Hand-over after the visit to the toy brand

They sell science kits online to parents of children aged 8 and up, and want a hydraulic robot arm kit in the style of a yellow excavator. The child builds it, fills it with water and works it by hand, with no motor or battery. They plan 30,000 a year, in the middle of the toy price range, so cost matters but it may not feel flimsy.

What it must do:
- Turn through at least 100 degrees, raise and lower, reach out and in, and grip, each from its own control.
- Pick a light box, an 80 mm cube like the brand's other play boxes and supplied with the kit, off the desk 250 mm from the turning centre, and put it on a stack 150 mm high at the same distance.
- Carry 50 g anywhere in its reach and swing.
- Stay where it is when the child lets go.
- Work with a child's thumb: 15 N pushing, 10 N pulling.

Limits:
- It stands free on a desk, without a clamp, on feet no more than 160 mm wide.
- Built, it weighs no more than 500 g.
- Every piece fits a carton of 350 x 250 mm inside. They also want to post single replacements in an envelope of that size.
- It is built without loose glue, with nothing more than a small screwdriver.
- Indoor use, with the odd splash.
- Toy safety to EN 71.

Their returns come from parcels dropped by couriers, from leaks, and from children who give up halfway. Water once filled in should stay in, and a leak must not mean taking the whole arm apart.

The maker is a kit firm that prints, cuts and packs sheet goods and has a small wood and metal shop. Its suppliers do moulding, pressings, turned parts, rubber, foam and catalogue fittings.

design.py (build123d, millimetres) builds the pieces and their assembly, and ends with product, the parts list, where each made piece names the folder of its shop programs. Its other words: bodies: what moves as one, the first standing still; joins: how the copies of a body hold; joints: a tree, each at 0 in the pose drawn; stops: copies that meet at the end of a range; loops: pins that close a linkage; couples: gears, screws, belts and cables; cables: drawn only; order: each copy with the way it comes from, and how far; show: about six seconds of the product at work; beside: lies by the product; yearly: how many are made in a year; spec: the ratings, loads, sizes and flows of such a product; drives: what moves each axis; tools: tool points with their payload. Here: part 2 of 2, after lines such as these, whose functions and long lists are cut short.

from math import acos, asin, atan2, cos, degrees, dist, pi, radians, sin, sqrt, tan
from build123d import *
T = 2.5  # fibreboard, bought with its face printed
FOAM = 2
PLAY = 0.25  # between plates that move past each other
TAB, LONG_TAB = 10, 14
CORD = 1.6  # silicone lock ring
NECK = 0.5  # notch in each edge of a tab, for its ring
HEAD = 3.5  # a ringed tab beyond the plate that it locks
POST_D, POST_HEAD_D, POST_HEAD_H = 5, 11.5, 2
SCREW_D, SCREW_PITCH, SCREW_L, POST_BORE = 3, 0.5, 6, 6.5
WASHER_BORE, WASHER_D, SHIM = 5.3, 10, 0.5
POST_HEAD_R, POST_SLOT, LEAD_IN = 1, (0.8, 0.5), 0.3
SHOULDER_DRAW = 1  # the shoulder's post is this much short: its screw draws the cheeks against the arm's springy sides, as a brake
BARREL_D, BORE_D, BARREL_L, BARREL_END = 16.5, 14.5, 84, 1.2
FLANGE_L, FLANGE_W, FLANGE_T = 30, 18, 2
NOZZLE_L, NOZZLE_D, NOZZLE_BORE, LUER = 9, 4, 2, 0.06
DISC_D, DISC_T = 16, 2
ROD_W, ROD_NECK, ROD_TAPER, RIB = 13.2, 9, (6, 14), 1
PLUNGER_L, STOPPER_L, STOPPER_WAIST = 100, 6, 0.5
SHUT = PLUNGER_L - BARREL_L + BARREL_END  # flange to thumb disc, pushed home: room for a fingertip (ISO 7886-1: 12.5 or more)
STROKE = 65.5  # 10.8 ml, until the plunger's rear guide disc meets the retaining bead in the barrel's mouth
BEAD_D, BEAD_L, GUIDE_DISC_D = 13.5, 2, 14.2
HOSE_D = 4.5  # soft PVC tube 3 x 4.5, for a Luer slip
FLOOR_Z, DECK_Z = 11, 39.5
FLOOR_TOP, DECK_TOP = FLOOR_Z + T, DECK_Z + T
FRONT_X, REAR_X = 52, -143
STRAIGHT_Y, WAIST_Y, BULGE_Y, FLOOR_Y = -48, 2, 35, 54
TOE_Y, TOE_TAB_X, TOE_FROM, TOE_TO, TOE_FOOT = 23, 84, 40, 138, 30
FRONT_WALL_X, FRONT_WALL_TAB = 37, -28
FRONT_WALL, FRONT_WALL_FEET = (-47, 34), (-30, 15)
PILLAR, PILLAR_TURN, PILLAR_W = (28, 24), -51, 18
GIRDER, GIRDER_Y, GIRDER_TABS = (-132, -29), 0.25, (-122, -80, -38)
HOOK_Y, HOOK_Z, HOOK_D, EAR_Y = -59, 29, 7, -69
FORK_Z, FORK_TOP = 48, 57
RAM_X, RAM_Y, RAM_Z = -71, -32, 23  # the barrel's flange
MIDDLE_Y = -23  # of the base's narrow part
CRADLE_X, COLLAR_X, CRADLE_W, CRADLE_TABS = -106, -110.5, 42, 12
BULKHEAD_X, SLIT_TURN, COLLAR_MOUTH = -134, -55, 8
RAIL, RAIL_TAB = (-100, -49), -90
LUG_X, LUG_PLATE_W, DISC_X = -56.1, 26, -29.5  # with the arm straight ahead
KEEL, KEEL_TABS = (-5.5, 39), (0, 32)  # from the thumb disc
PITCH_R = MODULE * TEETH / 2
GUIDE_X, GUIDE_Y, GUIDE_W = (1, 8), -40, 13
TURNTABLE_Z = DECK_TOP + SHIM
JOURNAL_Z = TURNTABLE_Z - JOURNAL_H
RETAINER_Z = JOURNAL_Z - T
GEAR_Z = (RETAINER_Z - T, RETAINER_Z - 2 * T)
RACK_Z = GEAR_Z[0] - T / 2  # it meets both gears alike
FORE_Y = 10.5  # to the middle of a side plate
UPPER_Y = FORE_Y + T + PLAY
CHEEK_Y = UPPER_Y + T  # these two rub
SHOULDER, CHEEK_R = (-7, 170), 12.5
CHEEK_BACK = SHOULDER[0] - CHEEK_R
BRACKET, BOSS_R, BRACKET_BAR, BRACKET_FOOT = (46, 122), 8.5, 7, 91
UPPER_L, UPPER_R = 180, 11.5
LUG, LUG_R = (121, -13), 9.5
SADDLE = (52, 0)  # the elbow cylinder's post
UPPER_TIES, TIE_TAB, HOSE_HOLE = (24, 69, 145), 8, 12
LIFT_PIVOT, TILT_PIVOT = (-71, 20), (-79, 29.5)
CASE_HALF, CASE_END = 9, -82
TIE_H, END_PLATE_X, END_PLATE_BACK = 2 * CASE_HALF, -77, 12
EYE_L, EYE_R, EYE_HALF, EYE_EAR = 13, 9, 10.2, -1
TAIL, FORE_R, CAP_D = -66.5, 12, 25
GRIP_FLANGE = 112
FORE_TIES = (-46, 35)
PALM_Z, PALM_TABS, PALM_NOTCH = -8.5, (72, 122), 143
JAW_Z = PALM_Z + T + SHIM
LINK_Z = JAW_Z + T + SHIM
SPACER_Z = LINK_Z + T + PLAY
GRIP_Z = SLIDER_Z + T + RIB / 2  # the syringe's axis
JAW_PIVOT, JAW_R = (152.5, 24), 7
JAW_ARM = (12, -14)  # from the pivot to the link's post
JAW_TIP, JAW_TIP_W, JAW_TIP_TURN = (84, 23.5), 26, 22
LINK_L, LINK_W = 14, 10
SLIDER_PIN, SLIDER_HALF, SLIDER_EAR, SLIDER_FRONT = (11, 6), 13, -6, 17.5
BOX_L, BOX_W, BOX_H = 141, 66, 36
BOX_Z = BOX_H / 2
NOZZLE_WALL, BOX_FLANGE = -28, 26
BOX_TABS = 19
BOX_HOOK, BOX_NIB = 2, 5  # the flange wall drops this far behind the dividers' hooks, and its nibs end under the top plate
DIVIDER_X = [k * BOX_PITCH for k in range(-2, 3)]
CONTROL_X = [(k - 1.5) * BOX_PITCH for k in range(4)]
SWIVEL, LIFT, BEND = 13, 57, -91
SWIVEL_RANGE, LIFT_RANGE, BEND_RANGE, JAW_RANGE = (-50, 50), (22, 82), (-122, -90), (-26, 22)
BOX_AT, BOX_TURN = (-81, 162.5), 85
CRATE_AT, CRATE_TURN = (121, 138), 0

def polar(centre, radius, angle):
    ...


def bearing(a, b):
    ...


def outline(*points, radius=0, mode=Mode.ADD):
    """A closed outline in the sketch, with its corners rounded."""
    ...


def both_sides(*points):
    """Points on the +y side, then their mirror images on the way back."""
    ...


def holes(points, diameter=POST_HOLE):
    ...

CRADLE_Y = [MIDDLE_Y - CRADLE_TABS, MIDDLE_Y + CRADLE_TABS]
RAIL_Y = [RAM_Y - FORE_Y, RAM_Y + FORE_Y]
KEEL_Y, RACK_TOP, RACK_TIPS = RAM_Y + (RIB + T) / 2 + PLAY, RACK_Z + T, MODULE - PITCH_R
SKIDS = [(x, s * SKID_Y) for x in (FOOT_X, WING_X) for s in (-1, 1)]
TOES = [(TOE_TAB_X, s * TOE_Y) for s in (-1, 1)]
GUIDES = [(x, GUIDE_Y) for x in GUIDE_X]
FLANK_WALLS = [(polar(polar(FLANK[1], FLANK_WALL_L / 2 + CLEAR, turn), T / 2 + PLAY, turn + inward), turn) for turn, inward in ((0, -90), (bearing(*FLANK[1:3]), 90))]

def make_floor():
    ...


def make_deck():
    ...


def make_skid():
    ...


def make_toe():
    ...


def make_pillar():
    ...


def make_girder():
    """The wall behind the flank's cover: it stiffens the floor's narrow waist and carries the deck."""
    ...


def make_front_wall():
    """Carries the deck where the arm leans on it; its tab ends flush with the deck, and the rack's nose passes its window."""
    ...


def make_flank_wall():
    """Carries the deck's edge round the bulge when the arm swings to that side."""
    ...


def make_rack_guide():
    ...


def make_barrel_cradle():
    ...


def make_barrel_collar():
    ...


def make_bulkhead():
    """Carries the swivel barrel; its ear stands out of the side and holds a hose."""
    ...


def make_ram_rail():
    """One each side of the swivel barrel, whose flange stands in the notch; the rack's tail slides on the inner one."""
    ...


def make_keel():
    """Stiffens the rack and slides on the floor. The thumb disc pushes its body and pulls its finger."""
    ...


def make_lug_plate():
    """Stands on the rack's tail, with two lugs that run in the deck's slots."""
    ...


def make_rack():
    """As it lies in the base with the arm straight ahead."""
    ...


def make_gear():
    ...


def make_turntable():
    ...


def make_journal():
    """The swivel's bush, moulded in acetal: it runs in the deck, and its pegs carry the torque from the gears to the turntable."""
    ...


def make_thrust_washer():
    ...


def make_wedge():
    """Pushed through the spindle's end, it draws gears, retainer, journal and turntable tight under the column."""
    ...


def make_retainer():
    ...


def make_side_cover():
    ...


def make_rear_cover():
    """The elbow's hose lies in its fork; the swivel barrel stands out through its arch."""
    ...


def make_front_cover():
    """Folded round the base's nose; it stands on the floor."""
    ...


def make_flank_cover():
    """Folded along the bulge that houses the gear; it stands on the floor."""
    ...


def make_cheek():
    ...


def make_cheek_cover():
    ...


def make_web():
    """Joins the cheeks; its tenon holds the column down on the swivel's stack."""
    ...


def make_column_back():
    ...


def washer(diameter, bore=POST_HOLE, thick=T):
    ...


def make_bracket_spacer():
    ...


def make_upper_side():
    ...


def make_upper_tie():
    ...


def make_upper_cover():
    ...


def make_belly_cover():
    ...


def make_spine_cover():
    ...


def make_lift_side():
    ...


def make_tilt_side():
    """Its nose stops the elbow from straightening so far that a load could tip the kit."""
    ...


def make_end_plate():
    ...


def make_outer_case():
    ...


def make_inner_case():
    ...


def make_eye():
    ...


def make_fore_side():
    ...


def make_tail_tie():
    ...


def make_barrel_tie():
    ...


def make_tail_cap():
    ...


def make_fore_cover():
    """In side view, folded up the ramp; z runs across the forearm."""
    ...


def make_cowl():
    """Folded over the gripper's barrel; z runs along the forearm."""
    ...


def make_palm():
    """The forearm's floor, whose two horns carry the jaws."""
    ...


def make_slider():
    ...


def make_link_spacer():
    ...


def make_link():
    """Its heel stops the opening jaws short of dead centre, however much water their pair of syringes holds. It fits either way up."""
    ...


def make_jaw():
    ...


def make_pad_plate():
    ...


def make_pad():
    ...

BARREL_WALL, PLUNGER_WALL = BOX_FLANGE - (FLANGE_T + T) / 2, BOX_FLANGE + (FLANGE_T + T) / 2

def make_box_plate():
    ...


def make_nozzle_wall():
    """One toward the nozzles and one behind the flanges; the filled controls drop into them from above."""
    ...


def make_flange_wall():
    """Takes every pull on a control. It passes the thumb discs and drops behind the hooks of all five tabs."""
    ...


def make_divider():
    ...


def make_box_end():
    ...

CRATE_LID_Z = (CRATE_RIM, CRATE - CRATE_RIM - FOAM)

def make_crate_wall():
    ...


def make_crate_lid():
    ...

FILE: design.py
# ---------------------------------------------------------------- bought parts


def make_barrel():
    tip = -BARREL_L - NOZZLE_L
    with BuildPart() as part:
        with BuildSketch(Plane.XZ):
            outline((BEAD_D / 2, 0), (BEAD_D / 2, -BEAD_L), (BORE_D / 2, -BEAD_L), (BORE_D / 2, BARREL_END - BARREL_L), (NOZZLE_BORE / 2, BARREL_END - BARREL_L),
                    (NOZZLE_BORE / 2, tip), (NOZZLE_D / 2, tip), ((NOZZLE_D + LUER * NOZZLE_L) / 2, -BARREL_L), (BARREL_D / 2, -BARREL_L), (BARREL_D / 2, 0))
        revolve(axis=Axis.Z)
        with BuildSketch():
            Circle(FLANGE_L / 2)
            Rectangle(FLANGE_W, FLANGE_L, mode=Mode.INTERSECT)
            holes([(0, 0)], BEAD_D)
        extrude(amount=FLANGE_T / 2, both=True)
    return part.part


def make_plunger():
    end = STOPPER_L - PLUNGER_L
    with BuildPart() as part:
        Cylinder(DISC_D / 2, DISC_T)
        with BuildSketch(Plane.XZ, Plane.YZ):
            outline(*((x, z) for z, x in both_sides((0, ROD_NECK / 2), (-ROD_TAPER[0], ROD_NECK / 2), (-ROD_TAPER[1], ROD_W / 2), (end, ROD_W / 2))))
        extrude(amount=RIB / 2, both=True)
        with Locations((0, 0, end + RIB / 2), (0, 0, -SHUT - STROKE - BEAD_L - RIB / 2)):  # two guide discs keep side loads off the stopper
            Cylinder(GUIDE_DISC_D / 2, RIB)
    return part.part


def make_stopper():
    with BuildPart() as part:
        with Locations((0, 0, STOPPER_L / 2 - PLUNGER_L)):
            Cylinder(BORE_D / 2, STOPPER_L)
            Torus(BORE_D / 2 + STOPPER_L / 4 - STOPPER_WAIST, STOPPER_L / 4, mode=Mode.SUBTRACT)
    return part.part


def make_ring(across=T):
    """A round silicone ring as it sits, stretched over a tab's neck."""
    with BuildSketch() as loop:
        RectangleRounded(TAB - 2 * NECK + CORD, across + CORD, 0.75 * CORD)
    path = loop.wire()
    with BuildPart() as part:
        with BuildSketch(path ^ 0):
            Circle(CORD / 2)
        sweep(path=path)
    return part.part


def make_band():
    return make_ring(2 * T + RIB)


def make_washer():
    return washer(WASHER_D, WASHER_BORE, SHIM)


def post_head():
    """A domed, slotted head above z = 0."""
    head = Cylinder(POST_HEAD_D / 2, POST_HEAD_H, align=(Align.CENTER, Align.CENTER, Align.MIN))
    fillet(head.edges().sort_by(Axis.Z)[-1], POST_HEAD_R)
    with Locations((0, 0, POST_HEAD_H)):
        Box(POST_HEAD_D, *POST_SLOT, align=(Align.CENTER, Align.CENTER, Align.MAX), mode=Mode.SUBTRACT)


def make_post(length):
    with BuildPart() as part:
        post_head()
        Cylinder(POST_D / 2, length, align=(Align.CENTER, Align.CENTER, Align.MAX))
        chamfer(part.edges().sort_by(Axis.Z)[0], LEAD_IN)
        with Locations((0, 0, -length)):
            Cylinder(SCREW_D / 2, POST_BORE, align=(Align.CENTER, Align.CENTER, Align.MIN), mode=Mode.SUBTRACT)
    return part.part


def make_post_screw():
    with BuildPart() as part:
        post_head()
        Cylinder(SCREW_D / 2, SCREW_L, align=(Align.CENTER, Align.CENTER, Align.MAX))
        chamfer(part.edges().sort_by(Axis.Z)[0], LEAD_IN)
    return part.part




def pitched(point, angle):
    return Pos(point[0], 0, point[1]) * Rot(0, -angle, 0)


def swung(point, about, angle):
    return polar(about, dist((0, 0), point), bearing((0, 0), point) + angle)


def ram(post, eye, pivot, side):
    """A cylinder between a post and an eye: its frame at the flange, and how far the thumb disc stands out."""
    back, aside = pivot
    angle = bearing(post, eye) + side * degrees(asin(aside / dist(post, eye)))
    frame = pitched(post, angle) * Rot(90 - 90 * side, 0, 0) * Pos(-back, 0, -aside)
    return frame, sqrt(dist(post, eye) ** 2 - aside**2) + back - EYE_L


def lift_ram(angle):
    return ram(BRACKET, swung(LUG, SHOULDER, angle), LIFT_PIVOT, 1)


def tilt_ram(angle):
    return ram(SADDLE, polar((UPPER_L, 0), TAIL, angle), TILT_PIVOT, -1)


def grip_ram(angle):
    """For a jaw's angle: its link's two posts, and how far the thumb disc stands out."""
    knuckle = swung(JAW_ARM, JAW_PIVOT, angle)
    pin = (knuckle[0] - sqrt(LINK_L**2 - (knuckle[1] - SLIDER_PIN[1]) ** 2), SLIDER_PIN[1])
    return pin, knuckle, pin[0] - SLIDER_PIN[0] - GRIP_FLANGE


def swivel_ram(angle):
    return DISC_X + PITCH_R * radians(angle) - RAM_X


BASE = Rot(0, 0, -90)
COLUMN = BASE * Rot(0, 0, SWIVEL)
UPPER = COLUMN * pitched(SHOULDER, LIFT)
FORE = UPPER * pitched((UPPER_L, 0), BEND)
LIFT_CASE, TILT_CASE = COLUMN * lift_ram(LIFT)[0], UPPER * tilt_ram(BEND)[0]
PIN, KNUCKLE, GRIP_OUT = grip_ram(0)
OUT = {"lift": lift_ram(LIFT)[1], "grip": GRIP_OUT, "swivel": swivel_ram(SWIVEL), "tilt": tilt_ram(BEND)[1]}  # in the order of the controls
TRAVEL = {
    "lift": [lift_ram(a)[1] for a in LIFT_RANGE],
    "grip": [grip_ram(a)[2] for a in JAW_RANGE],
    "swivel": [swivel_ram(a) for a in SWIVEL_RANGE],
    "tilt": [tilt_ram(a)[1] for a in BEND_RANGE],
}
LIFT_ROD, TILT_ROD = LIFT_CASE * Pos(OUT["lift"], 0, 0), TILT_CASE * Pos(OUT["tilt"], 0, 0)
GRIP_CASE, SWIVEL_CASE = FORE * Pos(GRIP_FLANGE, 0, GRIP_Z), BASE * Pos(RAM_X, RAM_Y, RAM_Z)
GRIP_ROD, CARRIAGE = GRIP_CASE * Pos(GRIP_OUT, 0, 0), BASE * Pos(PITCH_R * radians(SWIVEL), 0)
JAWS = [FORE * Pos(JAW_PIVOT[0], s * JAW_PIVOT[1], JAW_Z + T / 2) * Rot(90 - 90 * s, 0, 0) for s in (-1, 1)]
PADS = [jaw * Pos(*JAW_TIP) * Rot(0, 0, JAW_TIP_TURN) * Rot(90, 0, 0) for jaw in JAWS]
BOX = BASE * Pos(*BOX_AT, HEAD) * Rot(0, 0, BOX_TURN)
CRATE_PLACE = BASE * Pos(*CRATE_AT) * Rot(0, 0, CRATE_TURN)
CASES = [LIFT_CASE, TILT_CASE]

# Syringes 1 to 4 are the cylinders, 5 to 8 their controls. Each pair is filled so that the control is home when its cylinder is right out.
BARRELS = [f * Rot(0, 90, 0) for f in (LIFT_CASE, GRIP_CASE, SWIVEL_CASE, TILT_CASE)] + [BOX * Pos(x, BOX_FLANGE, BOX_Z) * Rot(-90, 0, 0) for x in CONTROL_X]
PLUNGERS = [f * Pos(0, 0, out) for f, out in zip(BARRELS, [*OUT.values(), *(SHUT + max(TRAVEL[name]) - out for name, out in OUT.items())])]


def side(y, thick=T):
    """Places a plate that is drawn in side view, with its middle at y."""
    return Plane.XZ.offset(-y - thick / 2).location


def cross(x, thick=T):
    """Places a plate that is drawn in front view, with its middle at x."""
    return Plane.YZ.offset(x - thick / 2).location


def ringed(frame, point, out, along):
    """A ring's place on the face at the point, where a tab comes out toward "out" and is wide toward "along"."""
    return frame * Plane(point, along, out).offset(CORD / 2).location


X, Y, Z = Vector(1, 0, 0), Vector(0, 1, 0), Vector(0, 0, 1)
PILLAR_WAY = Vector(*polar((0, 0), 1, PILLAR_TURN))
OUTSIDE = FORE_Y + T / 2

# Lock rings: the step that fits each, its body, the plate whose tab it sits on, and its place.
RINGS = [
    *(("feet", "base", f"Skid-{k + 1}", ringed(BASE, (*p, FLOOR_TOP), Z, X)) for k, p in enumerate(SKIDS)),
    *(("feet", "base", f"Toe-{k + 1}", ringed(BASE, (*p, FLOOR_TOP), Z, X)) for k, p in enumerate(TOES)),
    *(("deck", "base", "Pillar-1", ringed(BASE, (*PILLAR, z), out, PILLAR_WAY)) for z, out in ((DECK_TOP, Z), (FLOOR_Z, -Z))),
    *(("deck", "base", f"Rack guide-{k + 1}", ringed(BASE, (*p, z), out, Y)) for k, p in enumerate(GUIDES) for z, out in ((DECK_TOP, Z), (FLOOR_Z, -Z))),
    ("deck", "base", "Bulkhead-1", ringed(BASE, (BULKHEAD_X, MIDDLE_Y, DECK_TOP), Z, Y)),
    *(("deck", "base", "Bulkhead-1", ringed(BASE, (BULKHEAD_X, y, FLOOR_Z), -Z, Y)) for y in CRADLE_Y),
    *(("deck", "base", "Front wall-1", ringed(BASE, (FRONT_WALL_X, y, FLOOR_Z), -Z, Y)) for y in FRONT_WALL_FEET),
    *(("deck", "base", "Girder-1", ringed(BASE, (x, GIRDER_Y, FLOOR_Z), -Z, X)) for x in GIRDER_TABS),
    *(("deck", "base", f"Ram rail-{k + 1}", ringed(BASE, (RAIL_TAB, y, FLOOR_Z), -Z, X)) for k, y in enumerate(RAIL_Y)),
    *(("rack", "rack", "Keel-1", ringed(CARRIAGE, (DISC_X + x, KEEL_Y, RACK_TOP), Z, X)) for x in KEEL_TABS),
    *((f"{name} case", f"{name} case", f"End plate-{k + 1}", ringed(CASES[k], (END_PLATE_X, s * OUTSIDE, 0), Y * s, Z)) for k, name in enumerate(("lift", "tilt")) for s in (-1, 1)),
    *(("forearm", "forearm", name, ringed(FORE, (x, s * OUTSIDE, 0), Y * s, Z)) for name, x in zip(("Tail tie-1", "Barrel tie-1"), FORE_TIES) for s in (-1, 1)),
    *(("palm", "forearm", f"Fore side-{k + 1}", ringed(FORE, (x, s * FORE_Y, PALM_Z), -Z, X)) for k, s in enumerate((-1, 1)) for x in PALM_TABS),
    *((f"{name} jaw", f"{name} jaw", f"Jaw-{k + 1}", ringed(PADS[k], (0, 0, T), Z, X)) for k, name in enumerate(("right", "left"))),
    *(("box", "base", f"Divider-{k}", ringed(BOX, (DIVIDER_X[k], y + s * T / 2, BOX_Z), Y * s, Z)) for k in (1, 3) for y, s in ((NOZZLE_WALL, -1), (PLUNGER_WALL, 1))),
    *(("box", "base", f"Box end-{k + 1}", ringed(BOX, (x, s * BOX_TABS, z), out, Y)) for k, x in enumerate(DIVIDER_X[::4]) for s in (-1, 1) for z, out in ((BOX_H, Z), (0, -Z))),
]
BANDS = [
    *((f"{name} rod", f"{name} rod", f"Eye-{2 * k + 1}", ringed(rod, (EYE_EAR, 0, s * EYE_HALF), Z * s, X)) for k, (name, rod) in enumerate((("lift", LIFT_ROD), ("tilt", TILT_ROD))) for s in (-1, 1)),
    *(("slider", "slider", "Slider-1", ringed(GRIP_ROD, (SLIDER_EAR, s * SLIDER_HALF, 0), Y * s, X)) for s in (-1, 1)),
]

# Posts by length; each stands with its head on the right side or on top, and its screw opposite.
COLUMN_W, ARM_W = 2 * CHEEK_Y + T, 2 * UPPER_Y + T
SLIDER_POST, JAW_POST = 12, 6
JAW_JOINTS = [FORE * Pos(x, s * y, z) for (x, y), z in ((JAW_PIVOT, PALM_Z), (KNUCKLE, JAW_Z)) for s in (-1, 1)]


def across(frame, point, length):
    return frame * Pos(point[0], -length / 2, point[1]) * Rot(90, 0, 0)


POSTS = {
    "Shoulder post": (COLUMN_W - SHOULDER_DRAW, "white", [across(COLUMN, SHOULDER, COLUMN_W)]),
    "Bracket post": (COLUMN_W, "black", [across(COLUMN, BRACKET, COLUMN_W)]),
    "Arm post": (ARM_W, "black", [*(across(UPPER, p, ARM_W) for p in (SADDLE, (UPPER_L, 0), LUG)), across(FORE, (TAIL, 0), ARM_W)]),
    "Slider post": (SLIDER_POST, "black", [FORE * Pos(PIN[0], s * PIN[1], GRIP_Z + RIB / 2 + T) for s in (-1, 1)]),
    "Jaw post": (JAW_POST, "white", [joint * Pos(0, 0, JAW_POST) for joint in JAW_JOINTS]),
}
STACKS = {name: length for name, (length, _, _) in POSTS.items()} | {"Shoulder post": COLUMN_W}
SCREWS = {
    colour: [(f"{name}-{k + 1}", place * Pos(0, 0, -STACKS[name]) * Rot(180, 0, 0)) for name, (_, own, places) in POSTS.items() if own == colour for k, place in enumerate(places)]
    for colour in ("white", "black")
}


def copies(piece, places):
    return [place * piece for place in places]


def pair(frame, piece, y, thick=T):
    """The right and the left copy of a side plate."""
    return [frame * side(s * y, thick) * piece for s in (-1, 1)]


def posts(name):
    return copies(make_post(POSTS[name][0]), POSTS[name][2])


if __name__ == "__main__":
    COVER_Y = (T + FOAM) / 2
    assembly = Compound(children=[
        BASE * Pos(0, 0, FLOOR_Z) * make_floor(),  # Floor-1
        BASE * Pos(0, 0, DECK_Z) * make_deck(),  # Deck-1
        *copies(make_skid(), [BASE * Pos(x, 0) * side(y) for x, y in SKIDS]),  # Skid
        *pair(BASE, make_toe(), TOE_Y),  # Toe
        BASE * Pos(*PILLAR) * Rot(0, 0, PILLAR_TURN) * side(0) * make_pillar(),  # Pillar-1
        BASE * side(GIRDER_Y) * make_girder(),  # Girder-1
        BASE * cross(FRONT_WALL_X) * make_front_wall(),  # Front wall-1
        *copies(make_flank_wall(), [BASE * Pos(*middle) * Rot(0, 0, turn) * side(0) for middle, turn in FLANK_WALLS]),  # Flank wall
        *copies(make_rack_guide(), [BASE * cross(x) for x in GUIDE_X]),  # Rack guide
        BASE * cross(CRADLE_X) * make_barrel_cradle(),  # Barrel cradle-1
        BASE * cross(COLLAR_X) * make_barrel_collar(),  # Barrel collar-1
        BASE * cross(BULKHEAD_X) * make_bulkhead(),  # Bulkhead-1
        BASE * side(STRAIGHT_Y - FOAM / 2, FOAM) * make_side_cover(),  # Side cover-1
        BASE * cross(REAR_X - FOAM / 2, FOAM) * make_rear_cover(),  # Rear cover-1
        BASE * Pos(0, 0, FLOOR_TOP) * make_front_cover(),  # Front cover-1
        BASE * Pos(0, 0, FLOOR_TOP) * make_flank_cover(),  # Flank cover-1
        *copies(make_ram_rail(), [BASE * side(y) for y in RAIL_Y]),  # Ram rail
        CARRIAGE * Pos(DISC_X, 0) * side(KEEL_Y) * make_keel(),  # Keel-1
        *copies(make_lug_plate(), [CARRIAGE * Pos(LUG_X, MIDDLE_Y) * cross(s * T / 2) for s in (-1, 1)]),  # Lug plate
        CARRIAGE * Pos(0, 0, RACK_Z) * make_rack(),  # Rack-1
        COLUMN * side(0) * make_wedge(),  # Wedge-1
        *copies(make_gear(), [COLUMN * Pos(0, 0, z) for z in GEAR_Z]),  # Gear
        COLUMN * Pos(0, 0, RETAINER_Z) * make_retainer(),  # Retainer-1
        *copies(make_thrust_washer(), [COLUMN * Pos(0, 0, z) for z in (DECK_TOP, JOURNAL_Z)]),  # Thrust washer
        COLUMN * Pos(0, 0, JOURNAL_Z) * make_journal(),  # Journal-1
        COLUMN * Pos(0, 0, TURNTABLE_Z) * make_turntable(),  # Turntable-1
        COLUMN * cross(0) * make_web(),  # Web-1
        *pair(COLUMN, make_cheek(), CHEEK_Y),  # Cheek
        *pair(COLUMN, make_cheek_cover(), CHEEK_Y + COVER_Y, FOAM),  # Cheek cover
        COLUMN * cross(CHEEK_BACK - FOAM / 2, FOAM) * make_column_back(),  # Column back-1
        *pair(COLUMN * pitched(BRACKET, 0), make_bracket_spacer(), UPPER_Y),  # Bracket spacer
        *pair(UPPER, make_upper_side(), UPPER_Y),  # Upper side
        *copies(make_upper_tie(), [UPPER * cross(x) for x in UPPER_TIES]),  # Upper tie
        *pair(UPPER, make_upper_cover(), UPPER_Y + COVER_Y, FOAM),  # Upper cover
        UPPER * Pos(0, 0, -UPPER_R - FOAM) * make_belly_cover(),  # Belly cover-1
        UPPER * Pos(0, 0, UPPER_R) * make_spine_cover(),  # Spine cover-1
        *pair(LIFT_CASE, make_lift_side(), FORE_Y),  # Lift side
        *pair(TILT_CASE, make_tilt_side(), FORE_Y),  # Tilt side
        *copies(make_end_plate(), [case * cross(END_PLATE_X) for case in CASES]),  # End plate
        *copies(make_outer_case(), [case * Pos(0, 0, -CASE_HALF - FOAM) for case in CASES]),  # Outer case
        *copies(make_inner_case(), [case * Pos(0, 0, CASE_HALF) for case in CASES]),  # Inner case
        *copies(make_eye(), [rod * side(s * (T + RIB) / 2) for rod in (LIFT_ROD, TILT_ROD) for s in (-1, 1)]),  # Eye
        *pair(FORE, make_fore_side(), FORE_Y),  # Fore side
        FORE * cross(FORE_TIES[0]) * make_tail_tie(),  # Tail tie-1
        FORE * cross(FORE_TIES[1]) * make_barrel_tie(),  # Barrel tie-1
        *pair(FORE * Pos(TAIL, 0), make_tail_cap(), FORE_Y + T),  # Tail cap
        FORE * side(0, 0) * make_fore_cover(),  # Fore cover-1
        FORE * cross(0, 0) * make_cowl(),  # Cowl-1
        FORE * Pos(0, 0, PALM_Z) * make_palm(),  # Palm-1
        *copies(make_slider(), [GRIP_ROD * Pos(0, 0, z) for z in (-RIB / 2 - T, RIB / 2)]),  # Slider
        *copies(make_link_spacer(), [FORE * Pos(PIN[0], s * PIN[1], SPACER_Z) for s in (-1, 1)]),  # Link spacer
        *copies(make_link_spacer(), [FORE * Pos(TAIL, 0) * side(s * (FORE_Y - k * T)) for k in (1, 2) for s in (-1, 1)]),  # Link spacer
        *copies(make_link(), [FORE * Pos(PIN[0], s * PIN[1], LINK_Z) * Rot(0, 0, s * bearing(PIN, KNUCKLE)) for s in (-1, 1)]),  # Link
        *copies(make_jaw(), [jaw * Pos(0, 0, -T / 2) for jaw in JAWS]),  # Jaw
        *copies(make_pad_plate(), PADS),  # Pad plate
        *copies(make_pad(), [pad * Pos(0, 0, T) for pad in PADS]),  # Pad
        *copies(make_box_plate(), [BOX * Pos(0, 0, z) for z in (0, BOX_H - T)]),  # Box plate
        *copies(make_nozzle_wall(), [BOX * Pos(0, 0, BOX_Z) * side(y) for y in (NOZZLE_WALL, BARREL_WALL)]),  # Nozzle wall
        BOX * Pos(0, 0, BOX_Z) * side(PLUNGER_WALL) * make_flange_wall(),  # Flange wall-1
        *copies(make_divider(), [BOX * Pos(0, 0, BOX_Z) * cross(x) for x in DIVIDER_X[1:-1]]),  # Divider
        *copies(make_box_end(), [BOX * Pos(0, 0, BOX_Z) * cross(x) for x in DIVIDER_X[::4]]),  # Box end
        CRATE_PLACE * make_crate_wall(),  # Crate wall-1
        *copies(make_crate_lid(), [CRATE_PLACE * Pos(0, 0, z) for z in CRATE_LID_Z]),  # Crate lid
        *copies(make_barrel(), BARRELS),  # Barrel
        *copies(make_plunger(), PLUNGERS),  # Plunger
        *copies(make_stopper(), PLUNGERS),  # Stopper
        *copies(make_ring(), [ring[-1] for ring in RINGS]),  # Ring
        *copies(make_band(), [band[-1] for band in BANDS]),  # Band
        *copies(make_washer(), [joint * Pos(0, 0, T) for joint in JAW_JOINTS]),  # Washer
        *posts("Shoulder post"),  # Shoulder post
        *posts("Bracket post"),  # Bracket post
        *posts("Arm post"),  # Arm post
        *posts("Slider post"),  # Slider post
        *posts("Jaw post"),  # Jaw post
        *copies(make_post_screw(), [place for _, place in SCREWS["white"]]),  # White screw
        *copies(make_post_screw(), [place for _, place in SCREWS["black"]]),  # Black screw
    ])


# ---------------------------------------------------------------- product

BOARD_PIECES = [
    "Floor", "Deck", "Skid", "Toe", "Pillar", "Girder", "Front wall", "Flank wall", "Rack guide", "Barrel cradle", "Barrel collar", "Bulkhead", "Ram rail", "Keel", "Lug plate",
    "Wedge", "Rack", "Gear", "Retainer", "Turntable", "Web", "Cheek", "Bracket spacer", "Upper side", "Upper tie", "Lift side", "Tilt side", "End plate", "Eye",
    "Fore side", "Tail tie", "Barrel tie", "Tail cap", "Palm", "Slider", "Link spacer", "Link", "Jaw", "Pad plate",
    "Box plate", "Nozzle wall", "Flange wall", "Divider", "Box end",
]
FOAM_PIECES = [
    "Side cover", "Rear cover", "Front cover", "Flank cover", "Cheek cover", "Column back", "Upper cover", "Belly cover", "Spine cover",
    "Outer case", "Inner case", "Fore cover", "Cowl", "Crate wall", "Crate lid", "Pad",
]
FINISHES = {"Floor": "#44474c plastic", "Pad": "#1456a8 plastic", "Crate wall": "#e8962a plastic", "Crate lid": "#9a9ba3 plastic"}
SYRINGE = f"syringe cylinder 10 ml with retaining bead, bore {BORE_D}, stroke {STROKE}, Luer slip, for water"


def made(name, material, finish):
    return {"folder": name.lower().replace(" ", "_"), "material": material, "finish": FINISHES.get(name, finish)}


def nylon(bought, colour, male, start, end):
    thread = {"male": male, "d": SCREW_D, "pitch": SCREW_PITCH, "from": [0, 0, start], "to": [0, 0, end]}
    return {"bought": bought, "material": "PA6", "finish": f"{colour} plastic", "threads": [thread]}


pieces = {
    **{name: made(name, "MDF", "#f7b21e plastic") for name in BOARD_PIECES},
    **{name: made(name, "foam", "#f7b52c plastic") for name in FOAM_PIECES},
    "Journal": made("Journal", "acetal (POM)", "white plastic"),
    "Thrust washer": made("Thrust washer", "PP", "white plastic"),
    "Washer": {"bought": f"nylon shim washer {WASHER_BORE} x {WASHER_D} x {SHIM}", "material": "PA6", "finish": "white plastic"},
    "Barrel": {"bought": SYRINGE, "material": "PP", "finish": "clear", "grams": 3.8},
    "Plunger": {"bought": SYRINGE, "material": "PP", "finish": "white plastic", "grams": 2.2},
    "Stopper": {"bought": SYRINGE, "material": "rubber", "finish": "black rubber", "grams": 0.8},
    "Ring": {"bought": "silicone lock ring 5 x 1.6", "material": "silicone", "finish": "#f1e7d6 plastic"},
    "Band": {"bought": "silicone lock ring 7 x 1.6", "material": "silicone", "finish": "#f1e7d6 plastic"},
    **{name: nylon(f"nylon binding post M3 x {length:g}", colour, False, -length, POST_BORE - length) for name, (length, colour, _) in POSTS.items()},
    **{f"{colour.title()} screw": nylon(f"nylon binding screw M3 x {SCREW_L}", colour, True, 0, -SCREW_L) for colour in SCREWS},
}


def named(piece, *numbers):
    return [f"{piece}-{n}" for n in numbers]


def at(frame, x=0, y=0, z=0):
    return [round(v, 3) for v in (frame * Pos(x, y, z)).position]


def way(frame, direction):
    return [round(v, 5) for v in (frame * Pos(direction)).position - frame.position]


def syringe_rod(n):
    return [f"Plunger-{n}", f"Stopper-{n}"]


LOCKS = [(f"{piece}-{k + 1}", *row) for piece, rows in (("Ring", RINGS), ("Band", BANDS)) for k, row in enumerate(rows)]
SCREW_OF = {post: (f"{colour.title()} screw-{k + 1}", place) for colour, rows in SCREWS.items() for k, (post, place) in enumerate(rows)}


def screwed(*names):
    return [copy for name in names for copy in (name, SCREW_OF[name][0])]


bodies = {
    "base": [],
    "rack": ["Rack-1", "Keel-1", *named("Lug plate", 1, 2), *syringe_rod(3)],
    "column": ["Web-1", "Turntable-1", "Journal-1", *named("Thrust washer", 1, 2), "Retainer-1", "Wedge-1", *named("Gear", 1, 2), *named("Cheek", 1, 2), *named("Cheek cover", 1, 2), "Column back-1",
               *named("Bracket spacer", 1, 2), *screwed("Shoulder post-1", "Bracket post-1")],
    "upper arm": [*named("Upper side", 1, 2), *named("Upper tie", 1, 2, 3), *named("Upper cover", 1, 2), "Belly cover-1", "Spine cover-1", *screwed(*named("Arm post", 1, 2, 3))],
    "lift case": [*named("Lift side", 1, 2), "End plate-1", "Outer case-1", "Inner case-1", "Barrel-1"],
    "lift rod": [*named("Eye", 1, 2), *syringe_rod(1)],
    "tilt case": [*named("Tilt side", 1, 2), "End plate-2", "Outer case-2", "Inner case-2", "Barrel-4"],
    "tilt rod": [*named("Eye", 3, 4), *syringe_rod(4)],
    "forearm": [*named("Fore side", 1, 2), "Tail tie-1", "Barrel tie-1", *named("Tail cap", 1, 2), "Fore cover-1", "Cowl-1", "Palm-1", "Barrel-2", *named("Washer", 1, 2),
                *named("Link spacer", 3, 4, 5, 6), *screwed("Arm post-4", "Jaw post-1", "Jaw post-2")],
    "slider": [*named("Slider", 1, 2), *named("Link spacer", 1, 2), *syringe_rod(2), *screwed("Slider post-1", "Slider post-2")],
    **{f"{name} link": [f"Link-{k}"] for k, name in ((1, "right"), (2, "left"))},
    **{f"{name} jaw": [f"Jaw-{k}", f"Pad plate-{k}", f"Pad-{k}", f"Washer-{k + 2}", *screwed(f"Jaw post-{k + 2}")] for k, name in ((1, "right"), (2, "left"))},
    **{f"{name} control": syringe_rod(k + 5) for k, name in enumerate(OUT)},
}
for lock, _, body, _, _ in LOCKS:
    bodies[body].append(lock)

# Tabs are pressed into their slots: each plate, and what goes onto or into it.
PRESSED = {
    "Floor-1": ["Girder-1", "Front wall-1", *named("Flank wall", 1, 2), *named("Ram rail", 1, 2), *named("Skid", 1, 2, 3, 4), *named("Toe", 1, 2), "Pillar-1", *named("Rack guide", 1, 2),
                "Barrel cradle-1", "Barrel collar-1", "Bulkhead-1", "Side cover-1", "Rear cover-1"],
    "Deck-1": ["Pillar-1", "Front wall-1", *named("Rack guide", 1, 2), "Barrel cradle-1", "Barrel collar-1", "Bulkhead-1", "Side cover-1", "Rear cover-1", "Front cover-1", "Flank cover-1"],
    "Rack-1": ["Keel-1"],
    "Web-1": [*named("Cheek", 1, 2), *named("Cheek cover", 1, 2), "Turntable-1", "Retainer-1", *named("Gear", 1, 2), "Wedge-1"],
    "Journal-1": ["Turntable-1", "Retainer-1", *named("Gear", 1, 2)],
    **{f"Cheek-{k}": ["Turntable-1", "Column back-1"] for k in (1, 2)},
    **{f"Upper side-{k}": [*named("Upper tie", 1, 2, 3), "Belly cover-1", "Spine cover-1"] for k in (1, 2)},
    **{f"Upper cover-{k}": named("Upper tie", 1, 2, 3) for k in (1, 2)},
    **{f"{name} side-{k}": [f"End plate-{n}", f"Outer case-{n}", f"Inner case-{n}", barrel] for n, name, barrel in ((1, "Lift", "Barrel-1"), (2, "Tilt", "Barrel-4")) for k in (1, 2)},
    **{f"Fore side-{k}": ["Tail tie-1", "Barrel tie-1", "Barrel-2", "Palm-1", "Fore cover-1", "Cowl-1"] for k in (1, 2)},
    "Plunger-1": named("Eye", 1, 2),
    "Plunger-4": named("Eye", 3, 4),
    "Plunger-2": named("Slider", 1, 2),
    **{f"Jaw-{k}": [f"Pad plate-{k}"] for k in (1, 2)},
    **{wall: [*named("Divider", 1, 2, 3), *named("Box end", 1, 2)] for wall in named("Nozzle wall", 1, 2)},
    **{f"Box plate-{k}": named("Box end", 1, 2) for k in (1, 2)},
    "Crate wall-1": named("Crate lid", 1, 2),
}
joins = [
    *([plate, other, "press"] for plate, others in PRESSED.items() for other in others),
    *([lock, plate, "snap"] for lock, _, _, plate, _ in LOCKS),  # stretched over the tab's head and let go into its neck
    *([f"Pad-{k}", f"Pad plate-{k}", "glue"] for k in (1, 2)),  # the pads are self-adhesive
]

def hinge(name, on, moves, frame, point, axis, limits=None, pose=0):
    return {"name": name, "type": "hinge", "on": on, "moves": moves, "at": at(frame, *point), "axis": way(frame, axis), **({"range": [v - pose for v in limits]} if limits else {})}


def slide(name, on, moves, n, limits, pose):
    return {"name": name, "type": "slide", "on": on, "moves": moves, "at": at(BARRELS[n - 1]), "axis": way(BARRELS[n - 1], Z), "range": [round(v - pose, 2) for v in sorted(limits)]}


def upright_point(point):
    return point[0], 0, point[1]


HANDS = (("right", -1), ("left", 1))
joints = [
    hinge("swivel", "base", "column", BASE, (0, 0, DECK_Z), Z, SWIVEL_RANGE, SWIVEL),
    hinge("shoulder", "column", "upper arm", COLUMN, upright_point(SHOULDER), -Y, LIFT_RANGE, LIFT) | {"holds_by": ["Cheek-2", "Upper side-2"]},
    hinge("elbow", "upper arm", "forearm", FORE, (0, 0, 0), -Y, BEND_RANGE, BEND),
    slide("grip", "forearm", "slider", 2, TRAVEL["grip"], OUT["grip"]),
    slide("swivel ram", "base", "rack", 3, TRAVEL["swivel"], OUT["swivel"]),
    hinge("lift pivot", "column", "lift case", COLUMN, upright_point(BRACKET), -Y),
    slide("lift ram", "lift case", "lift rod", 1, TRAVEL["lift"], OUT["lift"]),
    hinge("tilt pivot", "upper arm", "tilt case", UPPER, upright_point(SADDLE), -Y),
    slide("tilt ram", "tilt case", "tilt rod", 4, TRAVEL["tilt"], OUT["tilt"]),
    *(hinge(f"{name} jaw", "forearm", f"{name} jaw", FORE, (JAW_PIVOT[0], s * JAW_PIVOT[1], JAW_Z), Z * s) for name, s in HANDS),
    *(hinge(f"{name} link", "slider", f"{name} link", FORE, (PIN[0], s * PIN[1], LINK_Z), Z * s) for name, s in HANDS),
    *(slide(f"{name} control", "base", f"{name} control", k + 5, [-v for v in TRAVEL[name]], -OUT[name]) for k, name in enumerate(OUT)),
]
loops = [
    {"between": ["lift rod", "upper arm"], "at": at(UPPER, *upright_point(LUG)), "axis": way(UPPER, Y)},
    {"between": ["tilt rod", "forearm"], "at": at(FORE, TAIL), "axis": way(FORE, Y)},
    *({"between": [f"{name} link", f"{name} jaw"], "at": at(FORE, KNUCKLE[0], s * KNUCKLE[1], LINK_Z), "axis": way(FORE, Z)} for name, s in HANDS),
]
RAMS = {"lift": "lift ram", "grip": "grip", "swivel": "swivel ram", "tilt": "tilt ram"}
couples = [
    {"follows": "swivel ram", "drive": "swivel", "ratio": radians(PITCH_R), "between": ["Rack-1", "Gear-1"]},
    *({"follows": f"{name} control", "drive": RAMS[name], "ratio": -1, "cable": True} for name in OUT),
]

# The bent elbow ends where its control is home, the stretched one where its cylinder's noses meet the forearm's tail, and the open jaws where their links' heels meet. Any plunger that is forced further out is caught by its barrel's bead.
stops = [
    *({"joint": f"{name} control", "at": round(OUT[name] - max(TRAVEL[name]), 2), "between": [f"Stopper-{k + 5}", f"Barrel-{k + 5}"]} for k, name in enumerate(OUT)),
    *({"joint": RAMS[name], "at": round(min(TRAVEL[name]) - OUT[name], 2), "between": between} for name, between in (
        ("lift", ["Stopper-1", "Barrel-1"]), ("swivel", ["Lug plate-1", "Deck-1"]), ("grip", ["Pad-1", "Pad-2"]))),
    {"joint": "elbow", "at": BEND_RANGE[1] - BEND, "between": ["Tilt side-1", "Fore side-2"]},
    *({"joint": RAMS[name], "at": round(max(TRAVEL[name]) - OUT[name], 2), "between": between} for name, between in (
        ("lift", ["Plunger-1", "Barrel-1"]), ("swivel", ["Lug plate-2", "Deck-1"]), ("grip", ["Link-1", "Link-2"]))),
]

# Newtons at a piston, rated and peak. A thumb pushes; a pull is only the air's pressure on the bore, 16.7 at most, less the seal's drag.
# The drag of a pair's two seals holds a pose, about 5, and the shoulder's brake adds 1. With 50 g the elbow asks 2.5 and the shoulder 4.8,
# 3 with the crate; the swivel, on its washers and bush, asks 7 to turn.
PUSH, PULL, HAND_SPEED = (15, 25), (10, 14), 30


def least_lever(ram, limits):
    return min(abs(ram(a + 0.5)[1] - ram(a - 0.5)[1]) for a in limits) / radians(1)


def drive(joint, n, lever, force):
    rated, peak = (round(f * lever / 1000, 2) for f in force)
    return {"joint": joint, "by": [f"Barrel-{n}", f"Plunger-{n}"], "rated": rated, "peak": peak, "speed": round(degrees(HAND_SPEED / lever))}


# Each in the way that it works against the load: the shoulder is pushed up, the forearm pulled up and the jaws pulled shut.
drives = [
    drive("swivel", 3, PITCH_R, PULL),
    drive("shoulder", 1, least_lever(lift_ram, LIFT_RANGE), PUSH),
    drive("elbow", 4, least_lever(tilt_ram, BEND_RANGE), PULL),
    {"joint": "grip", "by": ["Barrel-2", "Plunger-2"], "rated": PULL[0], "peak": PULL[1], "speed": HAND_SPEED},
]


def put(names, frame=BASE, direction=None, travel=30):
    names = [names] if isinstance(names, str) else names
    return {"put": names, **({"from": way(frame, direction), "travel": travel} if direction else {})}


def both(piece, frame, first=1):
    """The right and then the left copy, each from its side."""
    return [put(f"{piece}-{first + k}", frame, Y * s) for k, s in enumerate((-1, 1))]


def lock(step):
    return [put(name, place, Z, 8) for name, own, _, _, place in LOCKS if own == step]


def pin(post):
    screw, place = SCREW_OF[post]
    return [put(post, place, -Z, POSTS[post.rpartition("-")[0]][0] + 5), put(screw, place, Z, 10)]


def filled(n):
    # Each pair is joined, filled and bled first, away from the board. No hose has to be threaded: it is laid in through the slits of the swivel's
    # plates and the arm's ties, and through the column before its back goes on, while its control lies by. Laying it is no step here
    return [f"Barrel-{n}", *syringe_rod(n)]


def cylinder(name, k, n):
    # The eyes go on before the sides, because the tilt cylinder's noses reach past them
    case = CASES[k - 1]
    return {"group": f"{name} cylinder", "steps": [
        put(filled(n)), *both("Eye", case, 2 * k - 1), *lock(f"{name} rod"), put(f"End plate-{k}", case, -X), *both(f"{name.title()} side", case), *lock(f"{name} case"),
        put(f"Outer case-{k}", case, -Z), put(f"Inner case-{k}", case, Z),
    ]}


order = [
    put("Floor-1"),
    {"group": "swivel cylinder", "steps": [
        put(filled(3)), put(named("Ram rail", 1, 2), BASE, -Z), put("Barrel cradle-1", BASE, -X, 60), put("Barrel collar-1", BASE, -X, 60), put("Bulkhead-1", BASE, -X),
    ]},
    put("@swivel cylinder", BASE, Z, 45),
    put(["Pillar-1", *named("Rack guide", 1, 2)], BASE, Z, 45),
    {"group": "rack", "steps": [put("Rack-1"), put("Keel-1", BASE, -Z), *lock("rack"), put("Lug plate-1", BASE, Z), put("Lug plate-2", BASE, Z)]},
    {"put": ["@rack"], "path": [way(BASE, Y * 8), way(BASE, Z * 40)]},
    put(["Girder-1", "Front wall-1", "Flank wall-1"], BASE, Z, 45), put("Flank wall-2", BASE, Z, 45),
    {"group": "column", "steps": [
        put("Web-1"), *both("Cheek", COLUMN), put("Turntable-1", COLUMN, -Z), put("Journal-1", COLUMN, -Z), put("Thrust washer-1", COLUMN, -Z), put("Deck-1", COLUMN, -Z),
        put("Thrust washer-2", COLUMN, -Z), put("Retainer-1", COLUMN, -Z), put("Gear-1", COLUMN, -Z), put("Gear-2", COLUMN, -Z), put("Wedge-1", COLUMN, X, 40), *both("Cheek cover", COLUMN),
    ]},
    put("@column", BASE, Z, 40), *lock("deck"),
    put("Side cover-1", BASE, -Y, 40), put("Flank cover-1", BASE, Y, 80), put("Front cover-1", BASE, X, 70), put("Rear cover-1", BASE, -X, 60),
    put([*named("Skid", 1, 2, 3, 4), *named("Toe", 1, 2)], BASE, -Z), *lock("feet"),
    {"group": "forearm", "steps": [
        put(filled(2)), put("Slider-1", FORE, -Z), put("Slider-2", FORE, Z), *lock("slider"),
        put("Barrel tie-1", FORE, -Z), put("Fore side-1", FORE, -Y), put("Tail tie-1", FORE, Y, 40), put("Fore side-2", FORE, Y), *lock("forearm"),
        put("Palm-1", FORE, -Z), *lock("palm"), put("Fore cover-1", FORE, Z), put("Cowl-1", FORE, Z, 45),
        put(named("Washer", 1, 2), FORE, Z, 12), put("Jaw-1", FORE, -Y, 60), put("Jaw-2", FORE, Y, 60), *pin("Jaw post-1"), *pin("Jaw post-2"),
        *(step for k in (1, 2) for step in (put(f"Washer-{k + 2}", FORE, Z, 12), put(f"Link-{k}", FORE, X, 30), put(f"Link spacer-{k}", FORE, X, 30), *pin(f"Slider post-{k}"), *pin(f"Jaw post-{k + 2}"))),
        *(step for k, (name, _) in enumerate(HANDS) for step in (put(f"Pad plate-{k + 1}", PADS[k], Z, 12), *lock(f"{name} jaw"), put(f"Pad-{k + 1}", PADS[k], Z, 12))),
    ]},
    {"group": "arm", "steps": [
        put("Upper side-1"), put(named("Upper tie", 1, 2, 3), UPPER, Y, 40), put("Upper side-2", UPPER, Y), *both("Upper cover", UPPER), put("Belly cover-1", UPPER, -Z),
        put("@forearm", UPPER, X, 50), *pin("Arm post-2"), put("Spine cover-1", UPPER, Z),
    ]},
    put("@arm", UPPER, X, 60), *pin("Shoulder post-1"),
    cylinder("lift", 1, 1), put("@lift cylinder", COLUMN, X, 60), put(named("Bracket spacer", 1, 2), COLUMN, Z, 20), *pin("Bracket post-1"), *pin("Arm post-3"),
    cylinder("tilt", 2, 4), put("@tilt cylinder", UPPER, Z, 60), *pin("Arm post-1"),
    *(put(named("Link spacer", *numbers), FORE, -X) for numbers in ((3, 4), (5, 6))), *both("Tail cap", FORE), *pin("Arm post-4"),
    put("Column back-1", COLUMN, -X),
    {"group": "control box", "steps": [
        put("Nozzle wall-2"), put([*named("Divider", 1, 2, 3), *named("Box end", 1, 2)], BOX, -Y), put("Nozzle wall-1", BOX, -Y), *(put(filled(n), BOX, Z, 35) for n in (5, 6, 7, 8)),
        {"put": ["Flange wall-1"], "path": [way(BOX, move) for move in (Z * BOX_HOOK, Y * 7, -Z * BOX_HOOK, Y * 70)]},
        put("Box plate-1", BOX, -Z), put("Box plate-2", BOX, Z), *lock("box"),
    ]},
    put("@control box", BOX, Z, 60),
    {"group": "crate", "steps": [put("Crate wall-1"), put("Crate lid-1", BASE, -Z), put("Crate lid-2", BASE, Z)]},
    put("@crate", BASE, Z, 90),
]


def on(body, frame, *stations):
    """Places on a body that a hose passes, each with its heading."""
    return [[body, at(frame, *point), way(frame, Vector(heading).normalized())] for point, heading in stations]


HOSE_Z = HOSE_D / 2 + PLAY  # lying on the table
TIP = -BARREL_L - NOZZLE_L
HOSE_END = TIP + 7  # pushed onto the nozzle


def to_control(k, rise=HOSE_Z):
    """Round the rear of the base, forward between base and box, and back onto a control's nozzle."""
    rear, front = -275 + 13 * k, BOX_AT[0] + 100 + 14 * k
    lane, z = (81.5 if k < 2 else 76.5), HOSE_Z + (1 - k % 2) * (HOSE_D + PLAY)
    return [
        *on("base", BASE, ((rear, 20, HOSE_Z), Y), ((-195, lane, z), X), ((-50, lane, z), X), ((front, (lane + BOX_AT[1] + CONTROL_X[k]) / 2, rise), Y)),
        *on("base", BARRELS[k + 4], ((0, 0, TIP), Z), ((0, 0, HOSE_END), Z)),
    ]


# The supply is the user's hand; there are no wires. Each hose joins one cylinder's nozzle to its control's, and holds 1.5 bar at a hard push.
HOSES = [
    [  # shoulder: it hangs before the base, then lies in the bulkhead's hook
        *on("lift case", BARRELS[0], ((0, 0, HOSE_END), -Z), ((0, 0, TIP), -Z)),
        *on("base", BASE, ((68, -22, 48), (-0.1, -0.6, -0.8)), ((62, -48, 25), (-0.45, -0.75, -0.5)), ((38, -63, 19), (-1, -0.3, -0.15)), ((-25, -68, HOSE_Z), -X), ((-82, -61, 19), (-1, 0.1, 0.3)),
            ((BULKHEAD_X, HOOK_Y, HOOK_Z), -X), ((-215, -55, 10), (-1, 0.2, -0.3))),
        *to_control(0),
    ],
    [  # gripper: down the upper arm, through the column's web and out at its back
        *on("forearm", BARRELS[1], ((0, 0, HOSE_END), -Z), ((0, 0, TIP), -Z)),
        *on("upper arm", UPPER, ((UPPER_TIES[2], 0, 0), (-1, 0, 0.3)), ((LUG[0], 0, 3), -X), ((UPPER_TIES[1], 0, -3), (-1, 0, -0.15)), ((SADDLE[0], 0, -5.5), -X), ((UPPER_TIES[0], 0, -3), (-1, 0, -0.1))),
        *on("column", COLUMN, ((7, -2.5, 135), -Z), ((0, -2.5, 95), (-0.4, 0, -1)), ((-24, -3, 64), (-1, -0.1, -0.45))),
        *on("base", BASE, ((-70, -52, 49), (-0.5, -1, -0.5)), ((-98, -86, 16), (-0.7, -0.6, -0.7)), ((-145, -100, HOSE_Z), -X), ((-225, -72, HOSE_Z), (-1, 0.9, 0))),
        *to_control(1),
    ],
    [  # swivel: from the barrel at the base's rear
        *on("base", BARRELS[2], ((0, 0, HOSE_END), -Z), ((0, 0, TIP), -Z)),
        *to_control(2, BOX_H - HOSE_D),
    ],
    [  # elbow: behind the shoulder's post, down the column and over the deck into the rear fork
        *on("tilt case", BARRELS[3], ((0, 0, HOSE_END), -Z), ((0, 0, TIP), -Z)),
        *on("column", COLUMN, ((-14.5, 3, SHOULDER[1]), -Z), ((-9, 3, 100), -Z), ((-24, 3, 66), (-1, 0, -0.6))),
        *on("base", BASE, ((-85, -15, 54), (-1, -0.15, 0)), ((REAR_X - FOAM / 2, MIDDLE_Y, FORK_Z + 1), (-1, 0, -0.05)), ((-205, -8, 30), (-1, 0.6, -0.6))),
        *to_control(3),
    ],
]
cables = [{"d": HOSE_D, "finish": "#f2f2f0 plastic", "through": hose} for hose in HOSES]
for k, (name, hose) in enumerate(zip(OUT, HOSES)):
    rod = next(body for body, members in bodies.items() if f"Plunger-{k + 1}" in members)
    ends = on(rod, PLUNGERS[k], ((0, 0, -PLUNGER_L), -Z)), on(f"{name} control", PLUNGERS[k + 4], ((0, 0, -PLUNGER_L), Z))
    cables.append({"d": 1.5, "finish": "clear", "through": [*ends[0], *hose, *ends[1]]})

SHOW = [
    ((36, 0, 0, 7), 1),
    ((36, -20, -12, 7), 0.9),
    ((36, -20, -12, 0.5), 0.5),
    ((36, 18, 0, 0.5), 1.1),
    ((-55, 18, 0, 0.5), 1.3),
    ((-55, -20, -12, 0.5), 1.1),
    ((-55, -20, -12, 7), 0.4),
    ((0, 0, 0, -7.5), 1),
    ((0, 0, 0, 0), 0.4),
]

product = {
    "name": "Hydraulic robot arm kit",
    "yearly": 30000,
    "pieces": pieces,
    "bodies": bodies,
    "joins": joins,
    "joints": joints,
    "stops": stops,
    "loops": loops,
    "couples": couples,
    "drives": drives,
    # The drives lift and hold 50 g everywhere. So that it doesn't tip the kit, stops keep the elbow bent by 90 degrees or more
    # and the swivel within 50 either side.
    "tools": [{"on": "Palm-1", "at": at(FORE, JAW_PIVOT[0] + JAW_TIP[0], 0, JAW_Z), "payload_kg": 0.05}],
    "cables": cables,  # the hoses
    "beside": ["Crate wall-1", *named("Crate lid", 1, 2), "Box end-1"],
    "order": order,
    "show": [{"move": dict(zip(("swivel", "shoulder", "elbow", "grip"), pose)), "seconds": seconds} for pose, seconds in SHOW],
    "spec": {
        "size": [None, None, 375],
        "grams": 384,
        "flows": [
            {"of": "water", "bar": 1.5, "in": at(barrel, z=TIP + 1), "out": at(plunger, z=-PLUNGER_L - 1), "bore": NOZZLE_BORE}
            for barrel, plunger in zip(BARRELS[:4], PLUNGERS)
        ],
    },
}
